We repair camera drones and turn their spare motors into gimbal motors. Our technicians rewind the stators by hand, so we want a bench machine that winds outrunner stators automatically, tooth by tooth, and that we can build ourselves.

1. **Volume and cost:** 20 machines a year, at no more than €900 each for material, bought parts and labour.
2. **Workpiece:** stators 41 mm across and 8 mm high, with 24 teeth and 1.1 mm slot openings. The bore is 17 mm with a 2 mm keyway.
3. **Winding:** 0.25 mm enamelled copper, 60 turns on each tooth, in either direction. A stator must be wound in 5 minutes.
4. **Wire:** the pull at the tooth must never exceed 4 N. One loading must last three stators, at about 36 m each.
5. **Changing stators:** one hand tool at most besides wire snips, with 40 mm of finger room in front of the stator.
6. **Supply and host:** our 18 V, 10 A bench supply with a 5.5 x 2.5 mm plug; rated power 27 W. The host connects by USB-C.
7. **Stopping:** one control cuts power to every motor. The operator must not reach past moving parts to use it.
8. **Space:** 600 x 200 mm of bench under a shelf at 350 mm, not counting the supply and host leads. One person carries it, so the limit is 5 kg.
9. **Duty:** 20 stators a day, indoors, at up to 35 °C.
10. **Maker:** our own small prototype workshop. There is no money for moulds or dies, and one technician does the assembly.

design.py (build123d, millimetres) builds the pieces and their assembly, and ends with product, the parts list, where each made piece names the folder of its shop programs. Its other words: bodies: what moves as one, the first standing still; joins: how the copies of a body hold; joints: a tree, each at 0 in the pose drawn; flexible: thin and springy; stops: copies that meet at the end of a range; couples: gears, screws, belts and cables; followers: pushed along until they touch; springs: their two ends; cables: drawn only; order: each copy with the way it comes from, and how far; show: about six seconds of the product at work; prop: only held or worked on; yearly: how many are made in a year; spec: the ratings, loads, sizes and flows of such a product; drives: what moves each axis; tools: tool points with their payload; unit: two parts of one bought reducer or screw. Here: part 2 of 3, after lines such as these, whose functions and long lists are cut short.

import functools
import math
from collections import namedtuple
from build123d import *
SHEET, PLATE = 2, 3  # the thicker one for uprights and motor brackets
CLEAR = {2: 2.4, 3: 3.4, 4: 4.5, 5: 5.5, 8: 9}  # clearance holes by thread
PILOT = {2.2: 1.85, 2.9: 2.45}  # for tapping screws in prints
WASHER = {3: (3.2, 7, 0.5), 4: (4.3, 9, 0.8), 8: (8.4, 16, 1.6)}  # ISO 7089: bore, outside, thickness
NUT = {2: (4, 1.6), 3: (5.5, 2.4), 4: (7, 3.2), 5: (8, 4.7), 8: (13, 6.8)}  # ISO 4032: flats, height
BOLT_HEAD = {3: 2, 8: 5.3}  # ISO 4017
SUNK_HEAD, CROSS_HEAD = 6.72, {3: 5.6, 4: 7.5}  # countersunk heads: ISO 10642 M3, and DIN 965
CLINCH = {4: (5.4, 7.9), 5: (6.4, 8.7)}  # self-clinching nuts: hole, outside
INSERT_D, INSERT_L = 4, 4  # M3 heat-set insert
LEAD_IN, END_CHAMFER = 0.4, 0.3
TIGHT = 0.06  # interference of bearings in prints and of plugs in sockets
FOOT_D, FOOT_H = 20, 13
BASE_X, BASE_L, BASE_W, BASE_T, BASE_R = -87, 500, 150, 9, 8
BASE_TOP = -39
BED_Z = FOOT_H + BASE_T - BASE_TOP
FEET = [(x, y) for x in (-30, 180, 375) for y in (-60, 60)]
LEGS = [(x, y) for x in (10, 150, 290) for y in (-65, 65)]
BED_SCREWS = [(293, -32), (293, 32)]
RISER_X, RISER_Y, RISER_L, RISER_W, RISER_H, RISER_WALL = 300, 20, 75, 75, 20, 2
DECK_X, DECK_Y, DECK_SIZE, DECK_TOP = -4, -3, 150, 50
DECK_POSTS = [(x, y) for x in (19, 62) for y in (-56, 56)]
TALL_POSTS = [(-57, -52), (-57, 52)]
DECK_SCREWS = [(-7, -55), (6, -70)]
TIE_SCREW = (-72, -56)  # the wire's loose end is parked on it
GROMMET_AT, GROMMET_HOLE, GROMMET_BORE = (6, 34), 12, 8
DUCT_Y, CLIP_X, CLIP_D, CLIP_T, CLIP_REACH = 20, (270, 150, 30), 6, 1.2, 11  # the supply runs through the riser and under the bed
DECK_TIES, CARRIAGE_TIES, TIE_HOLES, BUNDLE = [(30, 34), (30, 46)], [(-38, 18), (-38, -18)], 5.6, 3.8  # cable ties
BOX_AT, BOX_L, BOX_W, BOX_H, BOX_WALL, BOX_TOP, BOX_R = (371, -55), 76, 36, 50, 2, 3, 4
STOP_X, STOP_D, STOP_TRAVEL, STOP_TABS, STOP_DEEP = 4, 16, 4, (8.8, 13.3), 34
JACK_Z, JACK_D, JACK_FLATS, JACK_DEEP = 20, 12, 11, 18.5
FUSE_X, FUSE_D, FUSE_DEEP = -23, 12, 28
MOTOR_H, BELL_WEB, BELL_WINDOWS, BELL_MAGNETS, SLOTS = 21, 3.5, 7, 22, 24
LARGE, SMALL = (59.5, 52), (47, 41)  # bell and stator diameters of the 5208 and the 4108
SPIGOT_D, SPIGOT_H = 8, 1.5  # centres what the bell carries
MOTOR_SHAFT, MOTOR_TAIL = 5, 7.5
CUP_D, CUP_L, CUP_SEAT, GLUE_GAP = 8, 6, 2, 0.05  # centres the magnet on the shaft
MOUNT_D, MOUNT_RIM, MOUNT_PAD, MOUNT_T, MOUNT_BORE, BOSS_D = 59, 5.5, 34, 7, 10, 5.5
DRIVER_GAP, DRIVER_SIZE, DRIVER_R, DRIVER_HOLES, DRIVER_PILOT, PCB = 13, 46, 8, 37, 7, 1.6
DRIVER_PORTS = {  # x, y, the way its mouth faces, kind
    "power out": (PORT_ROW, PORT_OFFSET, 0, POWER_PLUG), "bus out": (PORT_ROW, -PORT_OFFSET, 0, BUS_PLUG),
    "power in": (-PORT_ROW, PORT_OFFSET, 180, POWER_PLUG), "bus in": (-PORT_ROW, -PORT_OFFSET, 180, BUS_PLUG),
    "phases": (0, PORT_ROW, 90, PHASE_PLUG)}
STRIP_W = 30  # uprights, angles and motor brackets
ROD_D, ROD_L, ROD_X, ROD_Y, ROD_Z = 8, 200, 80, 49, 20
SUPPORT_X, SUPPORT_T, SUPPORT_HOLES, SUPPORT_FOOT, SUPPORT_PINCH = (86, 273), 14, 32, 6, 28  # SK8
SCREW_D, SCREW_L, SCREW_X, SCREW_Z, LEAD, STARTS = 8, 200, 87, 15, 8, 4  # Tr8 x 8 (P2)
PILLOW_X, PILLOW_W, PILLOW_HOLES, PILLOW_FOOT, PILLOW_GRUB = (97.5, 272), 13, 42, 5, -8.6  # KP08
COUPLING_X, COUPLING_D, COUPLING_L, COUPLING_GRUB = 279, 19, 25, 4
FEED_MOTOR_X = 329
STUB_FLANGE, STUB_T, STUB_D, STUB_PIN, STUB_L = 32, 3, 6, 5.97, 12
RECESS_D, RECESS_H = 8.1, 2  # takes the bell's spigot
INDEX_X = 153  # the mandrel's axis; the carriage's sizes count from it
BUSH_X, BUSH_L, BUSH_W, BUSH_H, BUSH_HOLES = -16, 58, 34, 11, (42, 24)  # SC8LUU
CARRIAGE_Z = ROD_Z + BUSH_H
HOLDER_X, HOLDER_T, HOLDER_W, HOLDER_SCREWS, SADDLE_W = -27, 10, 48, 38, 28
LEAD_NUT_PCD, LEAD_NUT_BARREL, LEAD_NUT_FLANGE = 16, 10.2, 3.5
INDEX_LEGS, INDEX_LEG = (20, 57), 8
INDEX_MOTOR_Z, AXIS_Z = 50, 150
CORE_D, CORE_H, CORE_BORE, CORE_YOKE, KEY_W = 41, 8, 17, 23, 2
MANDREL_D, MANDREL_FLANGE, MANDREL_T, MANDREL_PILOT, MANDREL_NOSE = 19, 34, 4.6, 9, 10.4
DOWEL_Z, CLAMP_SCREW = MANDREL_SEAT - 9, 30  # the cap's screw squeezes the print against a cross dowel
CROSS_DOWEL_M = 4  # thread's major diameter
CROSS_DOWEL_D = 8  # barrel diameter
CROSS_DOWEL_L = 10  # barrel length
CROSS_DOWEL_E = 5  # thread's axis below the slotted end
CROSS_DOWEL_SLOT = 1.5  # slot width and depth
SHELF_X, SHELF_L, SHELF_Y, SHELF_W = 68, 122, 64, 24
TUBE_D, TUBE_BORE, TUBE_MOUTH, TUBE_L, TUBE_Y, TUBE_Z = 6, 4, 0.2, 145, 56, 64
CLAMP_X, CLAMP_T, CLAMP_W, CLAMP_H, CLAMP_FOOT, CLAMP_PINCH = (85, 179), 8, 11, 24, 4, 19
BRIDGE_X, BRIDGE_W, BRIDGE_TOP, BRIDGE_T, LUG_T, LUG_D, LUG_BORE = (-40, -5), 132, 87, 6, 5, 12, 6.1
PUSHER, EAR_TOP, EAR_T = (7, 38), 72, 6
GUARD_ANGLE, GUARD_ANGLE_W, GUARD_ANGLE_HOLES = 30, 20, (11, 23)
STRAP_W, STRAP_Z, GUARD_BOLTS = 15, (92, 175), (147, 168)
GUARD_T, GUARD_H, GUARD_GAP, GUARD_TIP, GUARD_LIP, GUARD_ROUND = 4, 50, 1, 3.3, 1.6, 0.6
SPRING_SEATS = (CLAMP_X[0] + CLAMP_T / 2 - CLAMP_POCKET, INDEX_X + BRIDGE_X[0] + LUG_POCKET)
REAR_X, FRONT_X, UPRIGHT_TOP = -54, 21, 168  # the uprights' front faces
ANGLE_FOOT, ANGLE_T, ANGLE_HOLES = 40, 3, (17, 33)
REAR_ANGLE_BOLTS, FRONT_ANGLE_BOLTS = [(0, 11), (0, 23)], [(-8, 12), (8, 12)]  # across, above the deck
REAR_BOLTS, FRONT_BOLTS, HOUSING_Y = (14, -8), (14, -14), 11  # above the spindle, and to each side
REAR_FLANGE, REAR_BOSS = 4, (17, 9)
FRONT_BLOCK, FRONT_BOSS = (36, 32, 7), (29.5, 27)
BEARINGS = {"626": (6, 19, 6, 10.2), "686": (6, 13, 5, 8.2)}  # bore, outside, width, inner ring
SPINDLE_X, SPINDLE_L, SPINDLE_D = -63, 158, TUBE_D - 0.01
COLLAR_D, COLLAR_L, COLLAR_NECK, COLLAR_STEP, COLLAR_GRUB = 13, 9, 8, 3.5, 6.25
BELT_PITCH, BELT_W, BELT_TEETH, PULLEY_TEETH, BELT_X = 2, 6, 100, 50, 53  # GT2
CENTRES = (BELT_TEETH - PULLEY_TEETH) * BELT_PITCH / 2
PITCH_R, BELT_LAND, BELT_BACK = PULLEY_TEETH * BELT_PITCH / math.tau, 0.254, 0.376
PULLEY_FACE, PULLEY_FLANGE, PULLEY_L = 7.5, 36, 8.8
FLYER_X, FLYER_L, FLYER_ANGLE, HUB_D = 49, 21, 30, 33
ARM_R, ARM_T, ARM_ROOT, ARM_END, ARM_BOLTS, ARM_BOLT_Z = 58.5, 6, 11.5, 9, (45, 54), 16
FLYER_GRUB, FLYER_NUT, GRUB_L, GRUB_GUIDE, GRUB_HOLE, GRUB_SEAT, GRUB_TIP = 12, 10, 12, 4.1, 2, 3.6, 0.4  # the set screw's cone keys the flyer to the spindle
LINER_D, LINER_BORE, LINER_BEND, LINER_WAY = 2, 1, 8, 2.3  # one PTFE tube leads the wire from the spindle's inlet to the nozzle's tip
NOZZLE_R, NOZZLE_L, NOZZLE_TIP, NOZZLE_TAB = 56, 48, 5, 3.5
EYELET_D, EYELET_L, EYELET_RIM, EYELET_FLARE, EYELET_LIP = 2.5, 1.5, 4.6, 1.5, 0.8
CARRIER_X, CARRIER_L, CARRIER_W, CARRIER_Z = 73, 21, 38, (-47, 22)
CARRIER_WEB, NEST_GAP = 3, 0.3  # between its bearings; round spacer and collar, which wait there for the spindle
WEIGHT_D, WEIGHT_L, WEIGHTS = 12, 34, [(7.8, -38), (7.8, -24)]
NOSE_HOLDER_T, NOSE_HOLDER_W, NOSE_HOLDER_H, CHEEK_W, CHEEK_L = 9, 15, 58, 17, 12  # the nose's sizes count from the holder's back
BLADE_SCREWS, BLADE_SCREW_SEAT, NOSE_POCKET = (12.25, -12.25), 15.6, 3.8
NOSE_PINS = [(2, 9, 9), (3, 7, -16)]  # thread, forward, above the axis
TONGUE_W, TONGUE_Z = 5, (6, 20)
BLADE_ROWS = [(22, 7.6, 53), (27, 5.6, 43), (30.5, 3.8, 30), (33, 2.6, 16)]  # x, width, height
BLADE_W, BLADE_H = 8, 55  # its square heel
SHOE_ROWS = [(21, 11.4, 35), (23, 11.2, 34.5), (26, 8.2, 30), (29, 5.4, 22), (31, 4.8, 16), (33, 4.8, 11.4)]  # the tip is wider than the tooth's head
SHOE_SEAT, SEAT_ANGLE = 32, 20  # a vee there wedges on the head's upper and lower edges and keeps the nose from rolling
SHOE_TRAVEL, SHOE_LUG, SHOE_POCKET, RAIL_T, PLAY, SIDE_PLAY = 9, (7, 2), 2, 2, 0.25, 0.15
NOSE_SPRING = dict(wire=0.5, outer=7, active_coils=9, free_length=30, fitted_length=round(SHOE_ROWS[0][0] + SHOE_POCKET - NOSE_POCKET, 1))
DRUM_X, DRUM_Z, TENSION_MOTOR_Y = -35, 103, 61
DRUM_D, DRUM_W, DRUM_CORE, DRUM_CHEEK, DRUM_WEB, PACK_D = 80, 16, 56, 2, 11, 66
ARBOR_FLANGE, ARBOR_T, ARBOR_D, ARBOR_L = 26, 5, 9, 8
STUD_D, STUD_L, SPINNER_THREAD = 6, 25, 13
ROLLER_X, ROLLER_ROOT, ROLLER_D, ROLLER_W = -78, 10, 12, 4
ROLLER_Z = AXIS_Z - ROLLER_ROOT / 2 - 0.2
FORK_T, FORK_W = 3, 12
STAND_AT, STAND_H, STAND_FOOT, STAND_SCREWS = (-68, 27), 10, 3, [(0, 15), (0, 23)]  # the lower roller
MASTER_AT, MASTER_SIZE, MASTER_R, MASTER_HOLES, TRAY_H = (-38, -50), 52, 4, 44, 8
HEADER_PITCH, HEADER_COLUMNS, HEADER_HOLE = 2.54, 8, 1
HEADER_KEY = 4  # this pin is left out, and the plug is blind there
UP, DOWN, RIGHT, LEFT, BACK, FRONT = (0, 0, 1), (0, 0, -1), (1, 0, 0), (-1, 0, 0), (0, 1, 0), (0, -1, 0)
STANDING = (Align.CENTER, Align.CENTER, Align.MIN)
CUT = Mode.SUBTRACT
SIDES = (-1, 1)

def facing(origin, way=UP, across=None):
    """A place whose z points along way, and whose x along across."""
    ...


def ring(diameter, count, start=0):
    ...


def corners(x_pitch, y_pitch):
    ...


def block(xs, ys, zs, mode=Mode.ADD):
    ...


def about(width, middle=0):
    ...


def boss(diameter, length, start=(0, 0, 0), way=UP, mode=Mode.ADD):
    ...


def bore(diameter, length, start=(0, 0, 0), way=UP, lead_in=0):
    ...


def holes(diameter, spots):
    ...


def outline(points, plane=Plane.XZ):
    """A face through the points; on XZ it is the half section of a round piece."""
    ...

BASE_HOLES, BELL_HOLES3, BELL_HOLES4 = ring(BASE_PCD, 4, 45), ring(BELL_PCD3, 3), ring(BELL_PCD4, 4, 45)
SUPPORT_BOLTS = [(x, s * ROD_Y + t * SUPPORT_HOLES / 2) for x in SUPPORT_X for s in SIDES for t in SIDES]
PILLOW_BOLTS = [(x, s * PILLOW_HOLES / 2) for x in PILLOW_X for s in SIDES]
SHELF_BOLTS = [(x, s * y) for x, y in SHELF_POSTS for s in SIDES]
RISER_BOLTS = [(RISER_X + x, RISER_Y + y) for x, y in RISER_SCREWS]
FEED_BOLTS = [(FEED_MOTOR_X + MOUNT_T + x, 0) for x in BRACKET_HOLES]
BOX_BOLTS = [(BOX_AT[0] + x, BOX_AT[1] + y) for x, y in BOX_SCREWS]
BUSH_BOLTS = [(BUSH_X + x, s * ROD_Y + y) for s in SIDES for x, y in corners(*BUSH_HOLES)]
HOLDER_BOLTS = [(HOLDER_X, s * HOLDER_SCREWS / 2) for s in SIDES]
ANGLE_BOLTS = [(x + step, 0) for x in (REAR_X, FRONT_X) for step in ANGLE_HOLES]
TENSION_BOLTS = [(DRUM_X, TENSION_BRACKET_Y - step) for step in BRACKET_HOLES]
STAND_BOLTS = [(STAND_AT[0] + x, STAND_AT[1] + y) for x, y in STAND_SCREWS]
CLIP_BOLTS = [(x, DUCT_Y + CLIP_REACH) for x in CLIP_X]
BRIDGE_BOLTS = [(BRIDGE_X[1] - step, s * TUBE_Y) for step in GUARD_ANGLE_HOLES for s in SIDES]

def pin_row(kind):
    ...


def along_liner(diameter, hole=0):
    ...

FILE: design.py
def nose_loft(rows):
    loft([Plane.YZ.offset(x) * face.fillet_2d(0.3 * width, face.vertices()) for x, width, height in rows for face in [Face.make_rect(width, height)]])


def make_nose_blade():
    """Reaches over the tooth and drops the wire on it; its lower edge is the shoe's rail."""
    back, _, height = SHOE_ROWS[0]
    tip = BLADE_ROWS[-1][0] + 1
    with BuildPart() as blade:
        nose_loft(BLADE_ROWS)
        block((NOSE_HOLDER_T, BLADE_ROWS[0][0]), about(BLADE_W), about(BLADE_H))
        split(bisect_by=Plane.XY.offset(TONGUE_Z[0]))
        block((NOSE_POCKET, NOSE_HOLDER_T), about(TONGUE_W), TONGUE_Z)
        for side in SIDES:
            block((back - SHOE_TRAVEL, tip), (side * RAIL_T / 2, side * BLADE_W), (0, height / 2 + 0.5), CUT)
        block((back - SHOE_TRAVEL, back + SHOE_LUG[0]), about(BLADE_W), (0, TONGUE_Z[0] + SHOE_LUG[1]), CUT)
        for thread, x, z in NOSE_PINS:
            bore(CLEAR[thread], CHEEK_W, (x, -CHEEK_W / 2, abs(z)), BACK)
        bore(PILOT[2.2], 7.6, (NOSE_POCKET, 0, BLADE_SCREWS[0]), RIGHT)  # a screw draws the blade onto the holder
    return blade.part


def make_nose_shoe():
    """Covers the tooth's head and leads the wire into the slots beside it."""
    back, tip, mouth = SHOE_ROWS[0][0], SHOE_ROWS[-1][0], TONGUE_Z[0] - PLAY
    vee = [(SHOE_SEAT + x, CORE_H / 2 + x * math.tan(math.radians(SEAT_ANGLE))) for x in (-0.2, 0.6)]
    vee.append((vee[-1][0] + 1, vee[-1][1] + 1))  # lead-in
    with BuildPart() as shoe:
        nose_loft(SHOE_ROWS)
        revolve(outline(vee + [(x, -z) for x, z in reversed(vee)]), Axis((SHOE_SEAT + CORE_D / 2, 0, 0), UP), mode=CUT)
        for side in SIDES:
            for x, z in ((back, mouth + SHOE_LUG[1]), (back + SHOE_LUG[0], mouth)):
                block((x, tip + 1), about(RAIL_T + 2 * SIDE_PLAY), (side * z, side * NOSE_HOLDER_H), CUT)
        bore(NOSE_SPRING["outer"] + 0.6, SHOE_POCKET, (back, 0, 0), RIGHT, LEAD_IN)
    return shoe.part


# ---------------------------------------------------------------- wire supply

def make_drum_arbor():
    """Its spigot is short, so that the drum comes off beside the rear upright."""
    with BuildPart() as arbor:
        boss(ARBOR_FLANGE, ARBOR_T)
        boss(ARBOR_D, ARBOR_L)
        chamfer(arbor.edges().group_by(Axis.Z)[-1], LEAD_IN)
        bore(STUD_D, ARBOR_L)
        bore(RECESS_D, RECESS_H)
        for x, y in BELL_HOLES4:
            bore(CLEAR[3], ARBOR_T, (x, y, 0))
    return arbor.part


def make_wire_drum():
    hole, seat, core, rim, inside = STUD_D / 2 + 0.3, ARBOR_D / 2 + 0.15, DRUM_CORE / 2, DRUM_D / 2, DRUM_W - DRUM_CHEEK
    spigot = ARBOR_L - ARBOR_T
    with BuildPart() as drum:
        revolve(outline([(seat, 0), (rim, 0), (rim, DRUM_CHEEK), (core, DRUM_CHEEK), (core, inside), (rim, inside), (rim, DRUM_W),
                         (core - 1, DRUM_W), (core - 10, DRUM_WEB), (hole, DRUM_WEB), (hole, spigot + 2), (seat, spigot)]), Axis.Z)
        for x, y in BELL_HOLES4:  # the heads of the arbor's screws drive the drum
            bore(6, 3, (x, y, 0), lead_in=LEAD_IN)
    return drum.part


def roller_pads(x, z):
    """In a fork: pads for the roller's inner ring, and the hole for its screw."""
    for side in SIDES:
        with Locations(facing((x, side * ROLLER_W / 2, z), (0, side, 0))):
            Cone(2.5, 3.3, 0.6, align=STANDING)
    bore(CLEAR[3], FORK_W, (x, -FORK_W / 2, z), BACK)


def make_roller_fork():
    """Stands behind the rear upright; its origin lies on the spindle's axis."""
    x, z, bolt = ROLLER_X - REAR_X + PLATE, ROLLER_Z - AXIS_Z, REAR_BOLTS[1]
    with BuildPart() as fork:
        with BuildSketch(Plane.XZ):
            Polygon((0, -18), (0, bolt), (-9, bolt), (x + 3, z + 4), (x, z - 5), (-6, -18), align=None)
            with Locations((x, z)):
                Circle(5.5)
        extrude(amount=FORK_W / 2, both=True)
        block((2 * x, -8), about(ROLLER_W + 1.2), about(STRIP_W + 10), CUT)
        roller_pads(x, z)
        block((-FORK_T, 0), about(STRIP_W), (-18, bolt + 4))
        bore(COLLAR_D + 2, FORK_T, way=LEFT)
        for side in SIDES:
            bore(CLEAR[3], FORK_T, (0, side * HOUSING_Y, bolt), LEFT)
    return fork.part


def make_roller_stand():
    with BuildPart() as stand:
        block(about(FORK_W), about(FORK_W), (0, STAND_H + 5))
        fillet(stand.edges().filter_by(Axis.Y).group_by(Axis.Z)[-1], 5)
        block(about(FORK_W), about(ROLLER_W + 1.2), (0, 2 * STAND_H), CUT)
        block(about(FORK_W), (-FORK_W / 2, STAND_SCREWS[1][1] + 4), (0, STAND_FOOT))
        roller_pads(0, STAND_H)
        for x, y in STAND_SCREWS:
            bore(CLEAR[3], STAND_FOOT, (x, y, 0))
    return stand.part


# ---------------------------------------------------------------- bought units

def make_motor_base():
    with BuildPart() as base:
        boss(34, 4)
        boss(14, 16.5)
        bore(9, 16.5)
        bore(11, 5)
        bore(11, 5, (0, 0, 11.5))
        for x, y in BASE_HOLES:
            bore(3, 4, (x, y, 0))
    return base.part


def make_motor_bearing():
    with BuildPart() as bearing:  # 685ZZ
        boss(11, 5)
        bore(MOTOR_SHAFT + 0.04, 5)
    return bearing.part


def stator_teeth(diameter, yoke, hole):
    """The lamination of a 24-slot outrunner stator."""
    Circle(diameter / 2)
    Circle(diameter / 2 - 1, mode=CUT)
    with PolarLocations(diameter / 2, SLOTS, 180 / SLOTS):
        Rectangle(4, 1.1, mode=CUT)
    with PolarLocations((diameter + yoke) / 4 - 0.5, SLOTS):
        Rectangle((diameter - yoke) / 2, 1.8)
    Circle(yoke / 2)
    Circle(hole / 2, mode=CUT)


def make_motor_windings(size):
    stator = size[1]
    with BuildPart() as coil:
        with BuildSketch(Plane.YZ.offset(0.32 * stator)):
            with Locations((0, 11)):
                SlotOverall(11.4, 0.076 * stator, rotation=90)
        extrude(amount=0.15 * stator)
    with BuildPart() as windings:
        with BuildSketch(Plane.XY.offset(7)):
            stator_teeth(stator, 0.6 * stator, 14)
        extrude(amount=8)
        with PolarLocations(0, SLOTS):
            add(coil.part)
    return windings.part


def make_motor_bell(size):
    r, gap, under = size[0] / 2, size[1] / 2 + 0.3, MOTOR_H - BELL_WEB
    with BuildPart() as bell:
        revolve(outline([(0, -MOTOR_TAIL), (MOTOR_SHAFT / 2, -MOTOR_TAIL), (MOTOR_SHAFT / 2, -0.7), (3.5, -0.7), (3.5, -0.05), (MOTOR_SHAFT / 2, -0.05),
                         (MOTOR_SHAFT / 2, 16.55), (3.5, 16.55), (3.5, under), (r - 1.5, under), (r - 1.5, 2), (r, 2), (r, 14.6), (r - 0.4, 15), (r, 15.4), (r, under + 1),
                         (r - 2, MOTOR_H), (SPIGOT_D / 2, MOTOR_H), (SPIGOT_D / 2, MOTOR_H + SPIGOT_H), (0, MOTOR_H + SPIGOT_H)]), Axis.Z)
        with BuildSketch(Plane.XY.offset(under)) as windows:
            Circle(r - 2.6)
            Circle(0.59 * r, mode=CUT)
            with PolarLocations(r / 2, BELL_WINDOWS, 20):
                Rectangle(r, 0.18 * r, mode=CUT)
            fillet(windows.vertices(), 1)
        extrude(amount=BELL_WEB, mode=CUT)
        with Locations((0, 0, 11)), PolarLocations((gap + r - 1) / 2, BELL_MAGNETS):
            Box(r - 1 - gap, 0.2 * gap, 8)
        for x, y in BELL_HOLES4 + (BELL_HOLES3 if size == LARGE else []):
            bore(3, BELL_WEB, (x, y, under))
    return bell.part


def make_stator_core():
    with BuildPart() as core:
        with BuildSketch():
            stator_teeth(CORE_D, CORE_YOKE, CORE_BORE)
            with Locations((CORE_BORE / 2, 0)):
                Rectangle(2, KEY_W, mode=CUT)
        extrude(amount=CORE_H)
    return core.part


def make_guide_rod():
    with BuildPart() as rod:
        boss(ROD_D, ROD_L)
        chamfer(rod.edges().filter_by(GeomType.CIRCLE), 0.5)
    return rod.part


def make_rod_support():
    with BuildPart() as support:  # SK8
        block(about(SUPPORT_T), about(42), (0, SUPPORT_FOOT))
        block(about(SUPPORT_T), about(18), (0, 32.8))
        bore(ROD_D, SUPPORT_T, (-SUPPORT_T / 2, 0, ROD_Z), RIGHT)
        block(about(SUPPORT_T), about(1.2), (ROD_Z, 33), CUT)
        bore(4, 9, (0, 0, SUPPORT_PINCH), BACK)
        bore(CLEAR[4], 9, (0, 0, SUPPORT_PINCH), FRONT)
        bore(7.6, 4, (0, -5, SUPPORT_PINCH), FRONT)
        for side in SIDES:
            bore(CLEAR[5], SUPPORT_FOOT, (0, side * SUPPORT_HOLES / 2, 0))
    return support.part


def make_bush_block():
    half = [(BUSH_W / 2, BUSH_H), (BUSH_W / 2, -7), (6.75, -7), (5.25, -11)]
    with BuildPart() as bush:  # SC8LUU
        extrude(outline(half + [(-y, z) for y, z in reversed(half)], Plane.YZ), amount=BUSH_L / 2, both=True)
        bore(ROD_D + 0.04, BUSH_L, (-BUSH_L / 2, 0, 0), RIGHT)
        for side in SIDES:
            bore(15, 5, (side * BUSH_L / 2, 0, 0), (-side, 0, 0))
        for x, y in corners(*BUSH_HOLES):
            bore(4, 8, (x, y, BUSH_H), DOWN)
            bore(3.4, 18, (x, y, BUSH_H), DOWN)
    return bush.part


def make_pillow_block():
    with BuildPart() as housing:  # KP08
        with BuildSketch():
            RectangleRounded(PILLOW_W, 55, 4)
            holes(5.2, [(0, side * PILLOW_HOLES / 2) for side in SIDES])
        extrude(amount=PILLOW_FOOT)
        with BuildSketch(Plane.YZ):
            Polygon((-16, PILLOW_FOOT), (16, PILLOW_FOOT), (13, SCREW_Z), (-13, SCREW_Z), align=None)
            with Locations((0, SCREW_Z)):
                Circle(14)
        extrude(amount=PILLOW_W / 2, both=True)
        bore(12.1, PILLOW_W, (-PILLOW_W / 2, 0, SCREW_Z), RIGHT)
        for side in SIDES:
            bore(20, 2.5, (side * PILLOW_W / 2, 0, SCREW_Z), (-side, 0, 0), 1)
    return housing.part


def make_pillow_ring():
    with BuildPart() as inner:
        boss(12, 15, (0, 0, -10.5))
        for side in SIDES:  # flingers
            boss(15, 0.4, (0, 0, side * 4.05), (0, 0, side))
        Hole(SCREW_D / 2 + 0.01)
        bore(3, 6, (0, 0, PILLOW_GRUB), RIGHT)
    return inner.part


def make_lead_screw():
    crest, root, step = SCREW_D / 2, SCREW_D / 2 - 1.1, 360 / STARTS
    point = lambda r, angle: (r * math.cos(math.radians(angle)), r * math.sin(math.radians(angle)))
    with BuildSketch() as section:  # four starts, cut square to the axis
        with BuildLine():
            for a in (k * step for k in range(STARTS)):
                CenterArc((0, 0), crest, a - 17, 34)
                Line(point(crest, a + 17), point(root, a + 30))
                CenterArc((0, 0), root, a + 30, step - 60)
                Line(point(root, a + step - 30), point(crest, a + step - 17))
        make_face()
    turn = Solid.extrude_linear_with_rotation(section.face(), (0, 0, 0), (0, 0, LEAD), 360)
    ends = turn.faces().filter_by(GeomType.PLANE).sort_by(Axis.Z)
    flanks = [Pos(0, 0, z) * face for z in range(0, SCREW_L, LEAD) for face in turn.faces() - ends]
    with BuildPart() as screw:
        add(Solid(Shell([ends[0], *flanks, Pos(0, 0, SCREW_L - LEAD) * ends[1]])))
    return screw.part


def make_lead_nut():
    with BuildPart() as nut:
        boss(LEAD_NUT_BARREL, 15, (0, 0, -HOLDER_T))
        boss(22, LEAD_NUT_FLANGE)
        Hole(SCREW_D / 2 + 0.05)
        for x, y in ring(LEAD_NUT_PCD, 4, 45):
            bore(3.5, LEAD_NUT_FLANGE, (x, y, 0))
    return nut.part


def make_coupling():
    with BuildPart() as coupling:
        boss(COUPLING_D, COUPLING_L)
        chamfer(coupling.edges().filter_by(GeomType.CIRCLE), 0.5)
        with BuildSketch(*[Plane.XY.offset(7.8 + 1.8 * k) for k in range(6)]):  # the beam's slit
            Circle(COUPLING_D / 2)
            Circle(SCREW_D / 2 + 1.5, mode=CUT)
        extrude(amount=0.4, mode=CUT)
        bore(STUB_D, COUPLING_L)
        bore(SCREW_D + 0.02, COUPLING_L / 2)
        for z in (COUPLING_GRUB, COUPLING_L - COUPLING_GRUB):
            for way in (RIGHT, BACK):
                bore(4, COUPLING_D, (0, 0, z), way)
    return coupling.part


def belt_point(s, height):
    """The point s along the belt's pitch line and height outside it."""
    lap, s = divmod(s, BELT_TEETH * BELT_PITCH / 2)
    angle, r = max(s - CENTRES, 0) / PITCH_R, PITCH_R + height
    x, y = min(s, CENTRES) + r * math.sin(angle), r * math.cos(angle)
    return (CENTRES - x, -y) if lap else (x, y)


def make_belt():
    tooth = [(-0.66, 0), (-0.48, 0.47), (-0.22, 0.7), (0.22, 0.7), (0.48, 0.47), (0.66, 0)]
    with BuildPart() as belt:
        with BuildSketch():
            SlotCenterPoint((CENTRES / 2, 0), (CENTRES, 0), 2 * (PITCH_R + BELT_BACK))
        extrude(amount=BELT_W / 2, both=True)
        inside = [belt_point((k + 0.5) * BELT_PITCH + u, -BELT_LAND - depth) for k in range(BELT_TEETH) for u, depth in tooth]
        extrude(outline(inside, Plane.XY.offset(-BELT_W)), amount=2 * BELT_W, dir=UP, mode=CUT)
    return belt.part


def make_ring(hole, outside, width):
    with BuildPart() as sleeve:
        boss(outside, width)
        bore(hole, width)
    return sleeve.part


def make_inner_ring(size):
    hole, _, width, split = BEARINGS[size]
    return make_ring(hole, split, width)


def make_outer_ring(size):
    _, outside, width, split = BEARINGS[size]
    return make_ring(split + 0.2, outside, width)


def make_roller():
    r, half = ROLLER_D / 2, ROLLER_W / 2
    with BuildPart() as roller:
        revolve(outline([(3.4, 0), (r, 0), (r, half - 1.2), (ROLLER_ROOT / 2, half), (r, half + 1.2), (r, ROLLER_W), (3.4, ROLLER_W)]), Axis.Z)
    return roller.part


def make_eyelet():
    """The wire leaves the nozzle over its trumpet mouth."""
    hole, seat = LINER_BORE / 2, EYELET_D / 2 - GLUE_GAP
    with BuildPart() as eyelet:
        with BuildSketch(Plane.XZ) as half:
            Polygon((hole, END_CHAMFER - EYELET_L), (hole + END_CHAMFER, -EYELET_L), (seat, -EYELET_L), (seat, 0), (EYELET_RIM / 2, 0),
                    (EYELET_RIM / 2, EYELET_LIP), (hole, EYELET_LIP), align=None)
            fillet(half.vertices().sort_by_distance((hole, EYELET_LIP, 0))[0], EYELET_FLARE)
            fillet(half.vertices().sort_by_distance((EYELET_RIM / 2, EYELET_LIP, 0))[0], 0.25)
        revolve(axis=Axis.Z)
    return eyelet.part


def make_inlet_eyelet():
    with BuildPart() as eyelet:
        boss(TUBE_BORE + 1, EYELET_LIP)
        boss(TUBE_BORE - 2 * GLUE_GAP, EYELET_L, way=DOWN)
        bore(LINER_D, EYELET_L + EYELET_LIP, (0, 0, -EYELET_L), lead_in=LEAD_IN)
    return eyelet.part


def make_wire_liner():
    return along_liner(LINER_D, LINER_BORE)


def make_spinner_nut():
    with BuildPart() as nut:
        with BuildSketch(Plane.XZ):
            with BuildLine():
                Polyline((0, 23), (0, 0), (10, 0), (10, 1.5), (6.5, 2.5), (6.5, 10))
                Spline((6.5, 10), (4.6, 19), (0, 23), tangents=((0, 1), (-1, 0)))
            make_face()
        revolve(axis=Axis.Z)
        bore(STUD_D, SPINNER_THREAD)
        bore(2.5, 20, (0, -10, 15.5), BACK)  # for a tommy bar
    return nut.part


def socket_width(kind):
    return kind.pitch * (kind.pins + 1) - 0.1


def socket_pins(kind):
    for x, y in pin_row(kind):
        boss(kind.hole - 0.1, 3.2, (x, y, 0), DOWN)


def make_socket(kind):
    """Side entry: the pins stand on the origin, the mouth faces +x."""
    width, middle = socket_width(kind), kind.height / 2
    with BuildPart() as socket:
        block((-kind.back, kind.front), about(width), (0, kind.height))
        block((kind.back, kind.front), about(width - 1.1), about(kind.mouth, middle), CUT)
        block((3, kind.front), about(1.2), (middle, kind.height), CUT)  # keyway
        socket_pins(kind)
    return socket.part


def make_upright_socket(kind):
    width = socket_width(kind)
    with BuildPart() as socket:
        block(about(kind.height), about(width), (0, kind.front))
        block(about(kind.mouth), about(width - 1.1), (kind.back, kind.front), CUT)
        block((-kind.height, 0), about(1.2), (3, kind.front), CUT)  # keyway
        socket_pins(kind)
    return socket.part


def make_plug(kind):
    width, middle = socket_width(kind) - 0.1, kind.height / 2
    with BuildPart() as plug:
        block((kind.back, kind.front), about(width - 1.1), about(kind.mouth + TIGHT, middle))
        block((kind.front, kind.front + kind.grip), about(width), about(kind.height - 0.3, middle))
        block((3.2, kind.front), about(1), (middle, kind.height - 0.15))  # key
    return plug.part


def header_pins(columns):
    """Where a two-row header has pins."""
    grid = [((k - (columns - 1) / 2) * HEADER_PITCH, y) for k in range(columns) for y in about(HEADER_PITCH)]
    return [place for number, place in enumerate(grid, 1) if number != HEADER_KEY]


def make_pin_header():
    with BuildPart() as header:
        block(about(HEADER_COLUMNS * HEADER_PITCH), about(2 * HEADER_PITCH), (0, HEADER_PITCH))
        with Locations((0, 0, -3)), Locations(*header_pins(HEADER_COLUMNS)):
            Box(0.64, 0.64, 11.5, align=STANDING)
    return header.part


def make_header_plug():
    with BuildPart() as plug:
        block(about(5), about(5), (0, 14))
        with Locations(*header_pins(2)):
            Box(0.64, 0.64 - TIGHT, 7, align=STANDING, mode=CUT)
    return plug.part


def make_usb_socket():
    with BuildPart() as socket:  # USB-C, mouth at z = 0
        with BuildSketch():
            RectangleRounded(8.9, 3.2, 1.2)
        extrude(amount=-7.3)
        with BuildSketch():
            RectangleRounded(8.25, 2.4, 1.15)
        extrude(amount=-6.2, mode=CUT)
    return socket.part


def make_usb_plug():
    with BuildPart() as plug:
        with BuildSketch(Plane.XY.offset(0.45)):
            RectangleRounded(12, 6.4, 2)
        extrude(amount=19)
        chamfer(plug.edges().group_by(Axis.Z)[-1], 1)
        with BuildSketch(Plane.XY.offset(0.45)):
            RectangleRounded(8.25, 2.4 + TIGHT, 1.15)
        extrude(amount=-6.65)
        boss(4.4, 13, (0, 0, 19))
        for k in range(5):  # ribs of the strain relief
            boss(6.4 - 0.3 * k, 1.4, (0, 0, 20.2 + 2.4 * k))
    return plug.part


def make_supply_socket():
    with BuildPart() as socket:
        boss(JACK_D, 14, way=DOWN)
        block(about(JACK_FLATS), about(JACK_D), (-14, 0), Mode.INTERSECT)
        boss(13.8, 2)
        bore(6.3, 10, (0, 0, 2), DOWN, 0.5)
        boss(2.5, 9, (0, 0, -8))
        for x in (0, -4):  # centre and sleeve tags
            block(about(0.4, x), about(2.2), (-JACK_DEEP, -14))
    return socket.part


def make_fuse_holder():
    with BuildPart() as holder:
        boss(12, 11)  # screw cap
        chamfer(holder.edges().group_by(Axis.Z)[-1], 1)
        boss(15, 3)
        boss(FUSE_D, 10, way=DOWN)
        boss(10, FUSE_DEEP - 5, way=DOWN)
        for side in SIDES:
            block(about(2.8), about(0.5, 3.5 * side), (-FUSE_DEEP, 5 - FUSE_DEEP))
    return holder.part


def make_stop_body():
    with BuildPart() as body:
        boss(20, 5)
        fillet(body.edges().group_by(Axis.Z)[-1], 1.2)
        boss(STOP_D, 9.5, way=DOWN)
        bore(13.4, 5)
    return body.part


def make_stop_head():
    with BuildPart() as head:
        boss(30, 14, (0, 0, 13))
        fillet(head.edges().group_by(Axis.Z)[-1], 7)
        fillet(head.edges().group_by(Axis.Z)[0], 1.5)
        boss(13.1, 12, (0, 0, STOP_TRAVEL + 0.2))
    return head.part


def make_stop_nut():
    with BuildPart() as nut:
        boss(20, 4, (0, 0, -2), DOWN)
        with PolarLocations(10, 12):
            Hole(1)
        Hole(STOP_D / 2)
    return nut.part


def make_stop_contacts():
    with BuildPart() as contacts:
        block(about(20), about(20), (-15.5, -9.5))
        fillet(contacts.edges().filter_by(Axis.Z), 2)
        block(about(17.3), about(17.8), (-28, -15.5))
        for x, y in corners(*STOP_TABS):
            block(about(2.8, x), about(0.5, y), (-STOP_DEEP, -28))
    return contacts.part


def make_cable_tie():
    """Drawn tight through two holes in a plate, whose top face is z = 0; its head lies under the plate."""
    with BuildPart() as tie:
        with BuildSketch(Plane.YZ), Locations((0, (BUNDLE - SHEET) / 2)):
            RectangleRounded(BUNDLE + 2, BUNDLE + SHEET + 2, 1.2)
            RectangleRounded(BUNDLE, BUNDLE + SHEET, 0.2, mode=CUT)
        extrude(amount=1.25, both=True)
        block(about(4.5), about(3.6), (-SHEET - 4.5, -SHEET))
    return tie.part


def make_grommet():
    with BuildPart() as grommet:
        for z in (0, -SHEET - 2):
            boss(GROMMET_HOLE + 4, 2, (0, 0, z))
        fillet(grommet.edges().filter_by(GeomType.CIRCLE), 0.8)
        boss(GROMMET_HOLE, SHEET, way=DOWN)
        Hole(GROMMET_BORE / 2)
    return grommet.part


def make_cable_clip():
    """A P-clip, closed: the leads run along y, the screw stands at +x."""
    r = CLIP_D / 2 + CLIP_T
    with BuildPart() as clip:
        block((0, CLIP_REACH + 5), about(10), (0, 2 * CLIP_T))
        fillet(clip.edges().filter_by(Axis.Z).group_by(Axis.X)[-1], 4)
        boss(2 * r, 10, (0, -5, r), BACK)
        bore(CLIP_D, 10, (0, -5, r), BACK)
        bore(4.4, 2 * CLIP_T, (CLIP_REACH, 0, 0))
    return clip.part


def make_disc(diameter, height):
    with BuildPart() as disc:
        boss(diameter, height)
        chamfer(disc.edges().filter_by(GeomType.CIRCLE), 0.2)
    return disc.part


def make_foot():
    with BuildPart() as foot:
        revolve(outline([(0, 0), (FOOT_D / 2, 0), (0.42 * FOOT_D, -FOOT_H), (0, -FOOT_H)]), Axis.Z)
    return foot.part


# ---------------------------------------------------------------- fasteners

def hexagon(flats, z=0):
    return outline(ring(flats / math.cos(math.pi / 6), 6), Plane.XY.offset(z))


def hexagon_head(flats, height):
    r, edge = flats / 2, 0.06 * flats
    revolve(outline([(0, 0), (0.98 * r, 0), (1.17 * r, edge), (1.17 * r, height - edge), (0.98 * r, height), (0, height)]), Axis.Z)
    extrude(hexagon(flats), amount=height, mode=Mode.INTERSECT)


def shank(d, length, pointed=False):
    tip = (0.1 * d, 0.8 * d) if pointed else (0.38 * d, 0.12 * d)
    return [(0, -length), (tip[0], -length), (d / 2, tip[1] - length), (d / 2, 0)]


def cross_recess(across, top, depth):
    for plane in (Plane.XZ, Plane.YZ):
        extrude(outline([(-0.27 * across, top), (-0.1 * across, top - depth), (0.1 * across, top - depth), (0.27 * across, top)], plane), amount=0.06 * across, both=True, mode=CUT)


def make_pan_screw(d, length):
    across, high = {2: (4, 1.6), 2.2: (4.2, 1.8), 2.9: (5.5, 2.4), 3: (5.6, 2.4), 4: (8, 3.1)}[d]
    with BuildPart() as screw:
        revolve(outline(shank(d, length, d in PILOT) + [(across / 2, 0), (across / 2, 0.45 * high), (0.43 * across, 0.8 * high), (0.29 * across, high), (0, high)]), Axis.Z)
        cross_recess(across, high, 0.65 * high)
    return screw.part


def make_cap_screw(d, length):
    r = {4: 3.5, 5: 4.25}[d]
    with BuildPart() as screw:
        revolve(outline(shank(d, length) + [(r, 0), (r, 0.9 * d), (0.9 * r, d), (0, d)]), Axis.Z)
        extrude(hexagon(d - 1, 0.45 * d), amount=d, mode=CUT)
    return screw.part


def make_button_screw(length):
    with BuildPart() as screw:
        revolve(outline(shank(3, length) + [(2.85, 0), (2.85, 0.25), (2.6, 0.66), (2, 1.25), (1.2, 1.65), (0, 1.65)]), Axis.Z)
        extrude(hexagon(2, 0.65), amount=1, mode=CUT)
    return screw.part


def make_countersunk_screw(length):
    with BuildPart() as screw:
        revolve(outline(shank(3, length)[:-1] + [(1.5, 1.5 - SUNK_HEAD / 2), (SUNK_HEAD / 2, 0), (0, 0)]), Axis.Z)
        extrude(hexagon(2, -1.1), amount=2, mode=CUT)
    return screw.part


def make_flat_screw(d, length):
    head = CROSS_HEAD[d]
    with BuildPart() as screw:
        revolve(outline(shank(d, length)[:-1] + [(d / 2, (d - head) / 2), (head / 2, 0), (0, 0)]), Axis.Z)
        cross_recess(head, 0, d / 2)
    return screw.part


def make_cone_screw():
    with BuildPart() as screw:
        revolve(outline([(0, -GRUB_L), (GRUB_TIP / 2, -GRUB_L), (2, 2 - GRUB_TIP / 2 - GRUB_L), (2, 0), (0, 0)]), Axis.Z)
        extrude(hexagon(2, -1.8), amount=2, mode=CUT)
    return screw.part

def make_set_screw(d, length):
    with BuildPart() as screw:
        revolve(outline(shank(d, length) + [(0, 0)]), Axis.Z)
        extrude(hexagon(d / 2, -1.8), amount=2, mode=CUT)
    return screw.part


def make_hex_bolt(d, length):
    with BuildPart() as bolt:
        hexagon_head(NUT[d][0], BOLT_HEAD[d])
        revolve(outline(shank(d, length) + [(0, 0)]), Axis.Z)
    return bolt.part


def make_lock_nut():
    with BuildPart() as nut:
        hexagon_head(*NUT[3])
        with Locations((0, 0, NUT[3][1])):
            Cone(2.6, 2.2, 1.6, align=STANDING)
        Hole(1.5)
    return nut.part


def make_nut(d, size=None):
    with BuildPart() as nut:
        hexagon_head(*(size or NUT[d]))
        Hole(d / 2)
    return nut.part


def make_clinch_nut(d):
    hole, outside = CLINCH[d]
    with BuildPart() as nut:
        boss(outside, 2)
        boss(hole, 0.9, way=DOWN)
        Hole(d / 2)
    return nut.part


def make_cross_dowel_barrel():
    with BuildPart() as barrel:
        Cylinder(CROSS_DOWEL_D / 2, CROSS_DOWEL_L, align=(Align.CENTER, Align.CENTER, Align.MAX))
        chamfer(barrel.edges().filter_by(GeomType.CIRCLE), 0.5)
        with Locations(Location((0, 0, -CROSS_DOWEL_E), (0, 90, 0))):  # the cross thread
            Cylinder(CROSS_DOWEL_M / 2, 2 * CROSS_DOWEL_D, mode=Mode.SUBTRACT)
        Box(2 * CROSS_DOWEL_D, CROSS_DOWEL_SLOT, 2 * CROSS_DOWEL_SLOT, mode=Mode.SUBTRACT)  # the slot shows which way the thread runs
    return barrel.part


def make_insert():
    with BuildPart() as insert:
        boss(INSERT_D, INSERT_L, way=DOWN)
        Hole(1.5)
    return insert.part


# ---------------------------------------------------------------- where each copy goes, in the order of assembly

PLACES, BODIES, JOINS, ORDER = {}, {"frame": []}, [], []
BENCH = [ORDER]


def spot(x, y, z):
    return [x, y, z + BED_Z]


def at(x, y, z, way=UP, across=None):
    return facing(tuple(spot(x, y, z)), way, across)


def level(spots, z, way=UP):
    return [at(x, y, z, way) for x, y in spots]


def on(place, spots, z, way=UP):
    return [place * facing((x, y, z), way) for x, y in spots]


def heading(place, way=UP):
    return [round(v, 4) for v in (place * Pos(*way)).position - place.position]


def point(place, x, y, z):
    return [round(v, 2) for v in (place * Pos(x, y, z)).position]


def enter(piece, places, body):
    known = PLACES.setdefault(piece, [])
    names = [f"{piece}-{len(known) + k + 1}" for k in range(len(places))]
    known += places
    BODIES.setdefault(body, []).extend(names)
    return names


def step(names, way, travel):
    BENCH[-1].append({"put": names, "from": list(way), "travel": travel})


def put(piece, places, body="frame", way=UP, travel=30, join=None):
    """Fits copies in one step. They come from way, in their own axes; join is (copy, how)."""
    places = places if isinstance(places, list) else [places]
    names = enter(piece, places, body)
    step(names, heading(places[0], way), travel)
    JOINS.extend([name, *join] for name in names if join)
    return names[0]


def unit(parts, way, travel=30):
    """Fits the parts of one bought unit, given as (piece, place, body)."""
    names = [enter(piece, [place], body)[0] for piece, place, body in parts]
    step(names, way, travel)
    return names


def aside(group):
    BENCH.append([])
    BENCH[-2].append({"group": group, "steps": BENCH[-1]})


def bring(way=None, travel=60, path=None):
    BENCH.pop()
    group = ["@" + BENCH[-1][-1]["group"]]
    BENCH[-1].append({"put": group, "path": path} if path else {"put": group, "from": list(way), "travel": travel})


def fasten(kind, d, length, seats, body="frame", grip=None, washer=False, nut_washer=False, nut="Nut"):
    """Screws on their seats; with grip, a nut on each that far below."""
    lift = WASHER[d][2] if washer else 0
    if washer:
        put(f"Washer M{d}", seats, body, travel=3)
    first = put(f"{kind} {'' if d in PILOT else 'M'}{d}x{length}", [s * Pos(0, 0, lift) for s in seats], body, travel=length + 1)
    if grip:
        backs = [s * facing((0, 0, -grip), DOWN) for s in seats]
        free = length - grip - lift + 0.5
        if nut_washer:
            put(f"Washer M{d}", backs, body, travel=free)
        put(f"{nut} M{d}", [b * Pos(0, 0, WASHER[d][2] if nut_washer else 0) for b in backs], body, travel=free)
    return first


def clinch(d, seats, sheet, out=None):
    """Nuts pressed into a sheet; out is their way out of a tube."""
    put(f"Clinch nut M{d}", seats, travel=5, join=(sheet, "press"))
    if out:
        BENCH[-1][-1] = {"put": BENCH[-1][-1]["put"], "path": [heading(seats[0], (0, 0, 4)), out]}


def bearing(size, place, inner_body, outer_body, housing, way):
    rings = unit([(f"Bearing {size} inner", place, inner_body), (f"Bearing {size} outer", place, outer_body)], way, 20)
    JOINS.append([rings[1], housing, "press"])
    return rings


def motor(place, fixed, turning, size="5208"):
    names = unit([(f"Motor {size} base", place, fixed), (f"Motor {size} bell", place, turning), (f"Motor {size} windings", place, fixed),
                  *[(f"Motor {size} bearing", place * Pos(0, 0, z), fixed) for z in (0, 11.5)]], heading(place), 15)
    cup = put("Magnet cup", place * facing((0, 0, CUP_L - CUP_SEAT - MOTOR_TAIL), DOWN), turning, travel=12, join=(names[1], "glue"))  # it pulls off warm
    put("Sensor magnet", place * facing((0, 0, -MOTOR_TAIL), DOWN), turning, travel=12, join=(cup, "glue"))  # magnetised across its diameter
    return names[:2]


def driver_place(place):
    return place * facing((0, 0, -DRIVER_GAP), DOWN)


def port(place, name):
    x, y, turn, _ = DRIVER_PORTS[name]
    return driver_place(place) * Location((x, y, PCB), (0, 0, turn))


def driver(name, place, body, spare=()):
    """A driver board with its sockets, and a plug in each that isn't spare."""
    aside(f"{name} driver")
    board = put("Driver board", driver_place(place), body)
    for use, (*_, kind) in DRIVER_PORTS.items():
        socket = put(f"{kind.name} socket", port(place, use), body, travel=6, join=(board, "solder"))
        if use not in spare:
            put(f"{kind.name} plug", port(place, use), body, RIGHT, 8, (socket, "press"))  # every plug holds by its contacts and detent and pulls out by hand
    bring(heading(place, DOWN), 12)
    fasten("Tapping screw", 2.2, 6.5, on(driver_place(place), corners(DRIVER_HOLES, DRIVER_HOLES), PCB), body)


FEED_MOTOR = at(FEED_MOTOR_X, 0, SCREW_Z, LEFT)
INDEX_MOTOR = at(INDEX_X, 0, INDEX_MOTOR_Z)
FLYER_MOTOR = at(FRONT_X + MOUNT_T, 0, AXIS_Z - CENTRES, RIGHT)
TENSION_MOTOR = at(DRUM_X, TENSION_MOTOR_Y, DRUM_Z, FRONT)
BELL = Pos(0, 0, MOTOR_H)
FLYER = at(FLYER_X, 0, AXIS_Z, RIGHT) * Rot(0, 0, FLYER_ANGLE - 90)
CARRIAGE = at(INDEX_X, 0, CARRIAGE_Z)
BRIDGE = at(INDEX_X, 0, TUBE_Z)
MASTER = at(*MASTER_AT, DECK_TOP + TRAY_H)
BOX = at(*BOX_AT, BASE_TOP)
STOP, FUSE, JACK = BOX * Pos(STOP_X, 0, BOX_H), BOX * Pos(FUSE_X, 0, BOX_H), BOX * facing((BOX_L / 2, 0, JACK_Z), RIGHT)

# The set screws on shafts and all screws in the motors get threadlocker

# Baseboard and bed
baseboard = put("Baseboard", at(0, 0, BASE_TOP))
aside("riser")
riser = put("Motor riser", at(RISER_X, RISER_Y, BASE_TOP + RISER_H / 2))
clinch(4, level(FEED_BOLTS, BASE_TOP + RISER_H - RISER_WALL, DOWN), riser, [RISER_L, 0, 0])
clinch(4, level(RISER_BOLTS, BASE_TOP + RISER_WALL), riser, [RISER_L, 0, 0])
bring(UP)
put("Cable clip", [at(x, DUCT_Y, BASE_TOP, UP, BACK) for x in CLIP_X])
fasten("Pan screw", 4, 20, level(CLIP_BOLTS, BASE_TOP + 2 * CLIP_T), grip=BASE_T + 2 * CLIP_T, washer=True, nut_washer=True)
put("Tall post", level(TALL_POSTS, BASE_TOP))
fasten("Pan screw", 4, 16, level(TALL_POSTS, BASE_TOP - BASE_T, DOWN), washer=True)
fasten("Pan screw", 4, 16, level(RISER_BOLTS, BASE_TOP - BASE_T, DOWN), washer=True)
put("Washer M8", level(LEGS, BASE_TOP))
aside("bed")
bed = put("Bed plate", at(0, 0, -SHEET))
clinch(4, level(SUPPORT_BOLTS, -SHEET, DOWN), bed)
clinch(5, level(PILLOW_BOLTS, -SHEET, DOWN), bed)
put("Deck post", level(DECK_POSTS, 0))
put("Shelf post", level(SHELF_BOLTS, 0))
fasten("Pan screw", 4, 8, level(DECK_POSTS + SHELF_BOLTS, -SHEET, DOWN))
fasten("Pan screw", 3, 6, level(BED_SCREWS, 0), grip=SHEET)
fasten("Leg bolt", 8, 60, level(LEGS, 0), grip=SHEET)
put("Nut M8", level(LEGS, BASE_TOP + WASHER[8][2]), way=DOWN)
bring(UP)
put("Washer M8", level(LEGS, BASE_TOP - BASE_T, DOWN), travel=10)
put("Nut M8", level(LEGS, BASE_TOP - BASE_T - WASHER[8][2], DOWN), travel=10)
put("Foot", level(FEET, BASE_TOP - BASE_T), way=DOWN, join=(baseboard, "glue"))

# Carriage with the index motor, on its rods and screw
aside("feed slide")
put("Carriage plate", CARRIAGE, "carriage")
nut_face = at(INDEX_X + HOLDER_X + HOLDER_T / 2, 0, SCREW_Z, RIGHT)
put("Nut holder", nut_face, "carriage", LEFT)
fasten("Tapping screw", 2.9, 9.5, on(CARRIAGE, HOLDER_BOLTS, SHEET), "carriage")
unit([("Lead nut", nut_face, "carriage"), ("Lead screw", at(SCREW_X, 0, SCREW_Z, RIGHT), "screw")], RIGHT, 60)
fasten("Tapping screw", 2.9, 13, on(nut_face, ring(LEAD_NUT_PCD, 4, 45), LEAD_NUT_FLANGE), "carriage")
put("Bush block", level([(INDEX_X + BUSH_X, s * ROD_Y) for s in SIDES], ROD_Z), "carriage", DOWN)
fasten("Cap screw", 4, 8, on(CARRIAGE, BUSH_BOLTS, SHEET), "carriage")
aside("index drive")
put("Index mount", INDEX_MOTOR, "carriage")
index_motor = motor(INDEX_MOTOR, "carriage", "mandrel")
fasten("Button screw", 3, 10, on(INDEX_MOTOR, BASE_HOLES, -MOUNT_T, DOWN), "carriage")
driver("index", INDEX_MOTOR, "carriage")
bring(UP)
fasten("Tapping screw", 2.9, 9.5, on(CARRIAGE, corners(*INDEX_LEGS), 0, DOWN), "carriage")
for s in reversed(SIDES):
    rod = put("Guide rod", at(ROD_X, s * ROD_Y, ROD_Z, RIGHT), travel=100)
    for x, way in zip(SUPPORT_X, (LEFT, RIGHT)):
        put("Rod support", at(x, s * ROD_Y, 0), way=way, join=(rod, "clamp"))
        fasten("Cap screw", 4, 12, [at(x, s * ROD_Y - 5, SUPPORT_PINCH, FRONT)])
for x, way in zip(PILLOW_X, (LEFT, RIGHT)):
    unit([("Pillow block", at(x, 0, 0), "frame"), ("Pillow block ring", at(x, 0, SCREW_Z, RIGHT), "screw")], way)
    fasten("Set screw", 3, 3, [at(x + PILLOW_GRUB, 0, SCREW_Z + SCREW_D / 2 + 3)], "screw")
coupling = at(COUPLING_X, 0, SCREW_Z, RIGHT) * Rot(0, 0, -30)
put("Coupling", coupling, "screw")
for way in (RIGHT, BACK):
    fasten("Set screw", 4, 5, [coupling * facing((0, 0, COUPLING_GRUB), way) * Pos(0, 0, SCREW_D / 2 + 5)], "screw")
bring(UP)
fasten("Cap screw", 4, 12, level(SUPPORT_BOLTS, SUPPORT_FOOT))  # each end is tightened with the carriage run up to it, which sets the rods parallel
fasten("Cap screw", 5, 12, level(PILLOW_BOLTS, PILLOW_FOOT))

# Feed motor
aside("feed drive")
put("Feed bracket", at(FEED_MOTOR_X + MOUNT_T, 0, BASE_TOP + RISER_H))
put("Motor mount", FEED_MOTOR)
feed_motor = motor(FEED_MOTOR, "frame", "screw")
fasten("Button screw", 3, 14, on(FEED_MOTOR, BASE_HOLES, -MOUNT_T - PLATE, DOWN))
driver("feed", FEED_MOTOR, "frame", spare=["power in", "bus in"])  # supply and bus end here
put("Motor stub", FEED_MOTOR * BELL, "screw")
fasten("Pan screw", 3, 6, on(FEED_MOTOR * BELL, BELL_HOLES3, STUB_T), "screw")
bring(RIGHT, 70)
fasten("Pan screw", 4, 10, level(FEED_BOLTS, BASE_TOP + RISER_H + PLATE))
for way in (RIGHT, BACK):
    fasten("Set screw", 4, 5, [coupling * facing((0, 0, COUPLING_L - COUPLING_GRUB), way) * Pos(0, 0, STUB_D / 2 + 5)], "screw")

# Switch box
aside("switch box")
put("Switch box", BOX)
for piece, place, panel in (("Supply socket", JACK, BOX_WALL), ("Fuse holder", FUSE, BOX_TOP)):
    put(piece, place)
    put("Panel nut", place * facing((0, 0, -panel), DOWN))
unit([("Stop button", STOP, "frame"), ("Stop button head", STOP, "stop head")], UP)
put("Stop button nut", STOP * Pos(0, 0, 2 - BOX_TOP), way=DOWN, travel=50)
put("Stop button contacts", STOP, way=DOWN, travel=45)
bring(UP)
fasten("Tapping screw", 2.9, 16, level(BOX_BOLTS, BASE_TOP - BASE_T, DOWN))

# Mandrel
put("Mandrel", INDEX_MOTOR * BELL, "mandrel")
fasten("Black screw", 3, 8, on(INDEX_MOTOR * BELL, BELL_HOLES3, MANDREL_T), "mandrel")
put("Cross dowel", INDEX_MOTOR * BELL * facing((0, CROSS_DOWEL_E, DOWEL_Z), BACK), "mandrel", join=("Mandrel-1", "glue"))

# Shelves and the guard bridge
shelf_top, angle_x = DECK_TOP + SHEET, INDEX_X + BRIDGE_X[1]
put("Shelf", at(SHELF_X, SHELF_Y, DECK_TOP))
put("Shelf", at(SHELF_X, -SHELF_Y, shelf_top, DOWN), way=DOWN)
aside("guard slide")
put("Guard bridge", BRIDGE, "guards")
push_screw = fasten("Pan screw", 4, 30, level([(INDEX_X + PUSHER[0], s * PUSHER[1]) for s in SIDES], EAR_TOP), "guards", grip=EAR_T)
put("Guard angle", [at(angle_x, s * TUBE_Y, BRIDGE_TOP, UP, LEFT) for s in SIDES], "guards")
fasten("Flat screw", 4, 12, on(BRIDGE, BRIDGE_BOLTS, BRIDGE_TOP + SHEET - TUBE_Z), "guards", grip=SHEET + BRIDGE_T)
put("Guard strap", level([(angle_x, s * TUBE_Y) for s in SIDES], STRAP_Z[0], RIGHT), "guards")
fasten("Button screw", 3, 14, [at(angle_x - SHEET, s * TUBE_Y, BRIDGE_TOP + z, LEFT) for s in SIDES for z in GUARD_ANGLE_HOLES], "guards", grip=2 * SHEET, nut_washer=True)
for s, side in zip(SIDES, ("Front", "Rear")):
    put(f"{side} guard", at(INDEX_X, 0, AXIS_Z), "guards", RIGHT)
    fasten("Button screw", 3, 14, [at(angle_x, s * TUBE_Y, z, LEFT) for z in GUARD_BOLTS], "guards", grip=SHEET + GUARD_T, nut_washer=True)
    slide = put("Slide tube", at(SHELF_X, s * TUBE_Y, TUBE_Z, RIGHT), travel=100)
    put("Guard spring", at(SPRING_SEATS[0], s * TUBE_Y, TUBE_Z, RIGHT), way=DOWN, travel=55)
    put(f"{side} spring clamp", at(CLAMP_X[0], s * TUBE_Y, shelf_top), way=LEFT, join=(slide, "clamp"))
    put("Stop clamp", at(CLAMP_X[1], s * TUBE_Y, shelf_top, UP, (s, 0, 0)), way=(s, 0, 0), travel=45, join=(slide, "clamp"))
    fasten("Pan screw", 3, 16, level([(x, s * (TUBE_Y + CLAMP_W / 2)) for x in CLAMP_X], shelf_top + CLAMP_PINCH, (0, s, 0)), grip=CLAMP_W)
bring(UP, 130)
fasten("Pan screw", 4, 12, level(SHELF_BOLTS, shelf_top + CLAMP_FOOT), washer=True)

# Deck
aside("head")
put("Deck plate", at(0, 0, DECK_TOP - SHEET))
put("Grommet", at(*GROMMET_AT, DECK_TOP), travel=8, join=("Deck plate-1", "snap"))
fasten("Pan screw", 3, 6, level(DECK_SCREWS, DECK_TOP), grip=SHEET, washer=True)
aside("tie post")
put("Pan screw M3x25", at(*TIE_SCREW, DECK_TOP + 19))
put("Nut M3", at(*TIE_SCREW, DECK_TOP), way=DOWN)
bring(UP)
put("Nut M3", at(*TIE_SCREW, DECK_TOP - SHEET, DOWN))
stand = at(*STAND_AT, DECK_TOP)
lower_roller = stand * facing((0, -ROLLER_W / 2, STAND_H), BACK)
put("Roller stand", stand)
fasten("Pan screw", 3, 8, level(STAND_BOLTS, DECK_TOP + STAND_FOOT), grip=STAND_FOOT + SHEET)
unit([("Wire roller hub", lower_roller, "frame"), ("Wire roller", lower_roller, "lower roller")], UP)
fasten("Pan screw", 3, 16, [stand * facing((0, -FORK_W / 2, STAND_H), FRONT)], grip=FORK_W)
put("Rear angle", at(REAR_X, 0, DECK_TOP))
put("Front angle", at(FRONT_X, 0, DECK_TOP))
fasten("Flat screw", 4, 12, level(ANGLE_BOLTS, DECK_TOP + ANGLE_T), grip=ANGLE_T + SHEET)

# Front upright with the flyer motor
front_face, rear_face = at(FRONT_X, 0, AXIS_Z, RIGHT), at(REAR_X, 0, AXIS_Z, RIGHT)
aside("front upright")
put("Front upright", at(FRONT_X - PLATE, 0, DECK_TOP, RIGHT))
put("Front housing", front_face)
fasten("Pan screw", 3, 14, on(front_face, [(z, s * HOUSING_Y) for z in FRONT_BOLTS for s in SIDES], FRONT_BLOCK[2]), grip=FRONT_BLOCK[2] + PLATE)
bearing("626", front_face * Pos(0, 0, FRONT_BOSS[1] - BEARINGS["626"][2]), "flyer", "frame", "Front housing-1", RIGHT)
put("Motor mount", FLYER_MOTOR)
flyer_motor = motor(FLYER_MOTOR, "frame", "flyer rotor")
fasten("Hex bolt", 3, 14, on(FLYER_MOTOR, BASE_HOLES, -MOUNT_T - PLATE, DOWN))  # a spanner reaches them under the driver, to tension the belt
driver("flyer", FLYER_MOTOR, "frame")
bring(UP)
fasten("Pan screw", 3, 10, [at(FRONT_X - PLATE, y, DECK_TOP + z, LEFT) for y, z in FRONT_ANGLE_BOLTS], grip=PLATE + ANGLE_T)

# Rear upright with the spindle's rear bearing
aside("rear upright")
put("Rear housing", rear_face)
put("Insert", on(rear_face, [(REAR_BOLTS[1], s * HOUSING_Y) for s in SIDES], 0, DOWN), join=("Rear housing-1", "press"))  # knurled and melted in
bearing("686", rear_face, "flyer", "frame", "Rear housing-1", LEFT)
put("Rear upright", at(REAR_X - PLATE, 0, DECK_TOP, RIGHT), way=DOWN)
fasten("Pan screw", 3, 14, on(rear_face, [(REAR_BOLTS[0], s * HOUSING_Y) for s in SIDES], REAR_FLANGE), grip=REAR_FLANGE + PLATE)
bring(UP)
fasten("Pan screw", 4, 10, [at(REAR_X + ANGLE_T, y, DECK_TOP + z, RIGHT) for y, z in REAR_ANGLE_BOLTS], grip=PLATE + ANGLE_T)

# Flyer
aside("flyer")
put("Flyer", FLYER, "flyer")
put("Spindle", FLYER * Pos(0, 0, SPINDLE_X - FLYER_X), "flyer", DOWN, 60)
put("Nut M4", FLYER * facing((0, -FLYER_NUT, FLYER_GRUB), BACK), "flyer", RIGHT)
fasten("Cone screw", 4, GRUB_L, [FLYER * facing((0, (GRUB_SEAT - GRUB_TIP - SPINDLE_D) / 2 - GRUB_L, FLYER_GRUB), FRONT)], "flyer")
nozzle = FLYER * Pos(NOZZLE_R, 0, FLYER_L)
put("Nozzle", nozzle, "flyer", travel=20)
put("Eyelet", nozzle * Pos(0, 0, NOZZLE_L), "flyer", travel=12, join=("Nozzle-1", "glue"))
BENCH[-1].append({"put": enter("Wire liner", [FLYER], "flyer"), "in_place": "threaded"})  # from the arm's open groove, back into the spindle and forward into the nozzle
put("Inlet eyelet", at(SPINDLE_X, 0, AXIS_Z, LEFT), "flyer", join=("Spindle-1", "glue"))
fasten("Pan screw", 3, 14, [FLYER * facing((x, ARM_T / 2 + NOZZLE_TAB, ARM_BOLT_Z), BACK) for x in ARM_BOLTS], "flyer", grip=ARM_T + NOZZLE_TAB, nut="Lock nut")
put("Counterweight", FLYER * facing((-sum(ARM_BOLTS) / 2, -ARM_T / 2, ARM_BOLT_Z), FRONT, RIGHT), "flyer")
fasten("Pan screw", 3, 14, [FLYER * facing((-x, -ARM_T / 2 - SHEET, ARM_BOLT_Z), FRONT) for x in ARM_BOLTS], "flyer", grip=ARM_T + SHEET, nut="Lock nut")
put("Belt", at(BELT_X, 0, AXIS_Z - CENTRES, RIGHT), way=DOWN, travel=130)
bring(RIGHT, 130)
collar = at(REAR_X, 0, AXIS_Z, LEFT)
put("Collar", collar, "flyer", travel=10)
fasten("Set screw", 3, 3, [collar * facing((TUBE_D / 2 + 3, 0, COLLAR_GRUB), RIGHT)], "flyer")
put("Motor pulley", FLYER_MOTOR * BELL, "flyer rotor")
fasten("Countersunk screw", 3, 12, on(FLYER_MOTOR * BELL, BELL_HOLES4, PULLEY_L), "flyer rotor")
put("Roller fork", at(REAR_X - PLATE, 0, AXIS_Z), way=LEFT)
fasten("Pan screw", 3, 10, on(rear_face, [(REAR_BOLTS[1], s * HOUSING_Y) for s in SIDES], -PLATE - FORK_T, DOWN))
roller = at(ROLLER_X, -ROLLER_W / 2, ROLLER_Z, BACK)
unit([("Wire roller hub", roller, "frame"), ("Wire roller", roller, "roller")], LEFT)
fasten("Pan screw", 3, 16, [at(ROLLER_X, -FORK_W / 2, ROLLER_Z, FRONT)], grip=FORK_W)

# Nose: one set screw frees it whole, and the belt then comes off over the flyer
put("Spacer", FLYER * Pos(0, 0, FLYER_L), "flyer")
carrier, width = at(CARRIER_X, 0, AXIS_Z), BEARINGS["686"][2]
holder = carrier * Pos(CARRIER_L, 0, 0)
collar = carrier * facing((2 * width + CARRIER_WEB, 0, 0), RIGHT, BACK)
nose_seat = holder * facing((NOSE_POCKET, 0, 0), RIGHT)
aside("nose")
put("Nose carrier", carrier, "carrier")
put("Nose weight", [carrier * facing((x, -WEIGHT_L / 2, z), BACK) for x, z in WEIGHTS], "carrier", travel=40, join=("Nose carrier-1", "glue"))
bearing("686", carrier * facing((0, 0, 0), RIGHT), "flyer", "carrier", "Nose carrier-1", LEFT)
put("Spacer", carrier * facing((width, 0, 0), RIGHT), "flyer")
bearing("686", carrier * facing((width + CARRIER_WEB, 0, 0), RIGHT), "flyer", "carrier", "Nose carrier-1", RIGHT)
put("Collar", collar, "flyer")
fasten("Set screw", 3, 3, [collar * facing((TUBE_D / 2 + 3, 0, COLLAR_GRUB), RIGHT)], "flyer")  # its key stays in the slot and clocks the collar until the nose is home
put("Nose holder", holder, "carrier", RIGHT)
put("Nose spring", nose_seat, "carrier")
aside("blades")
put("Nose shoe", holder, "shoe")
for turn in (0, 180):
    put("Nose blade", holder * Rot(turn, 0, 0), "carrier")
bring(RIGHT, 30)
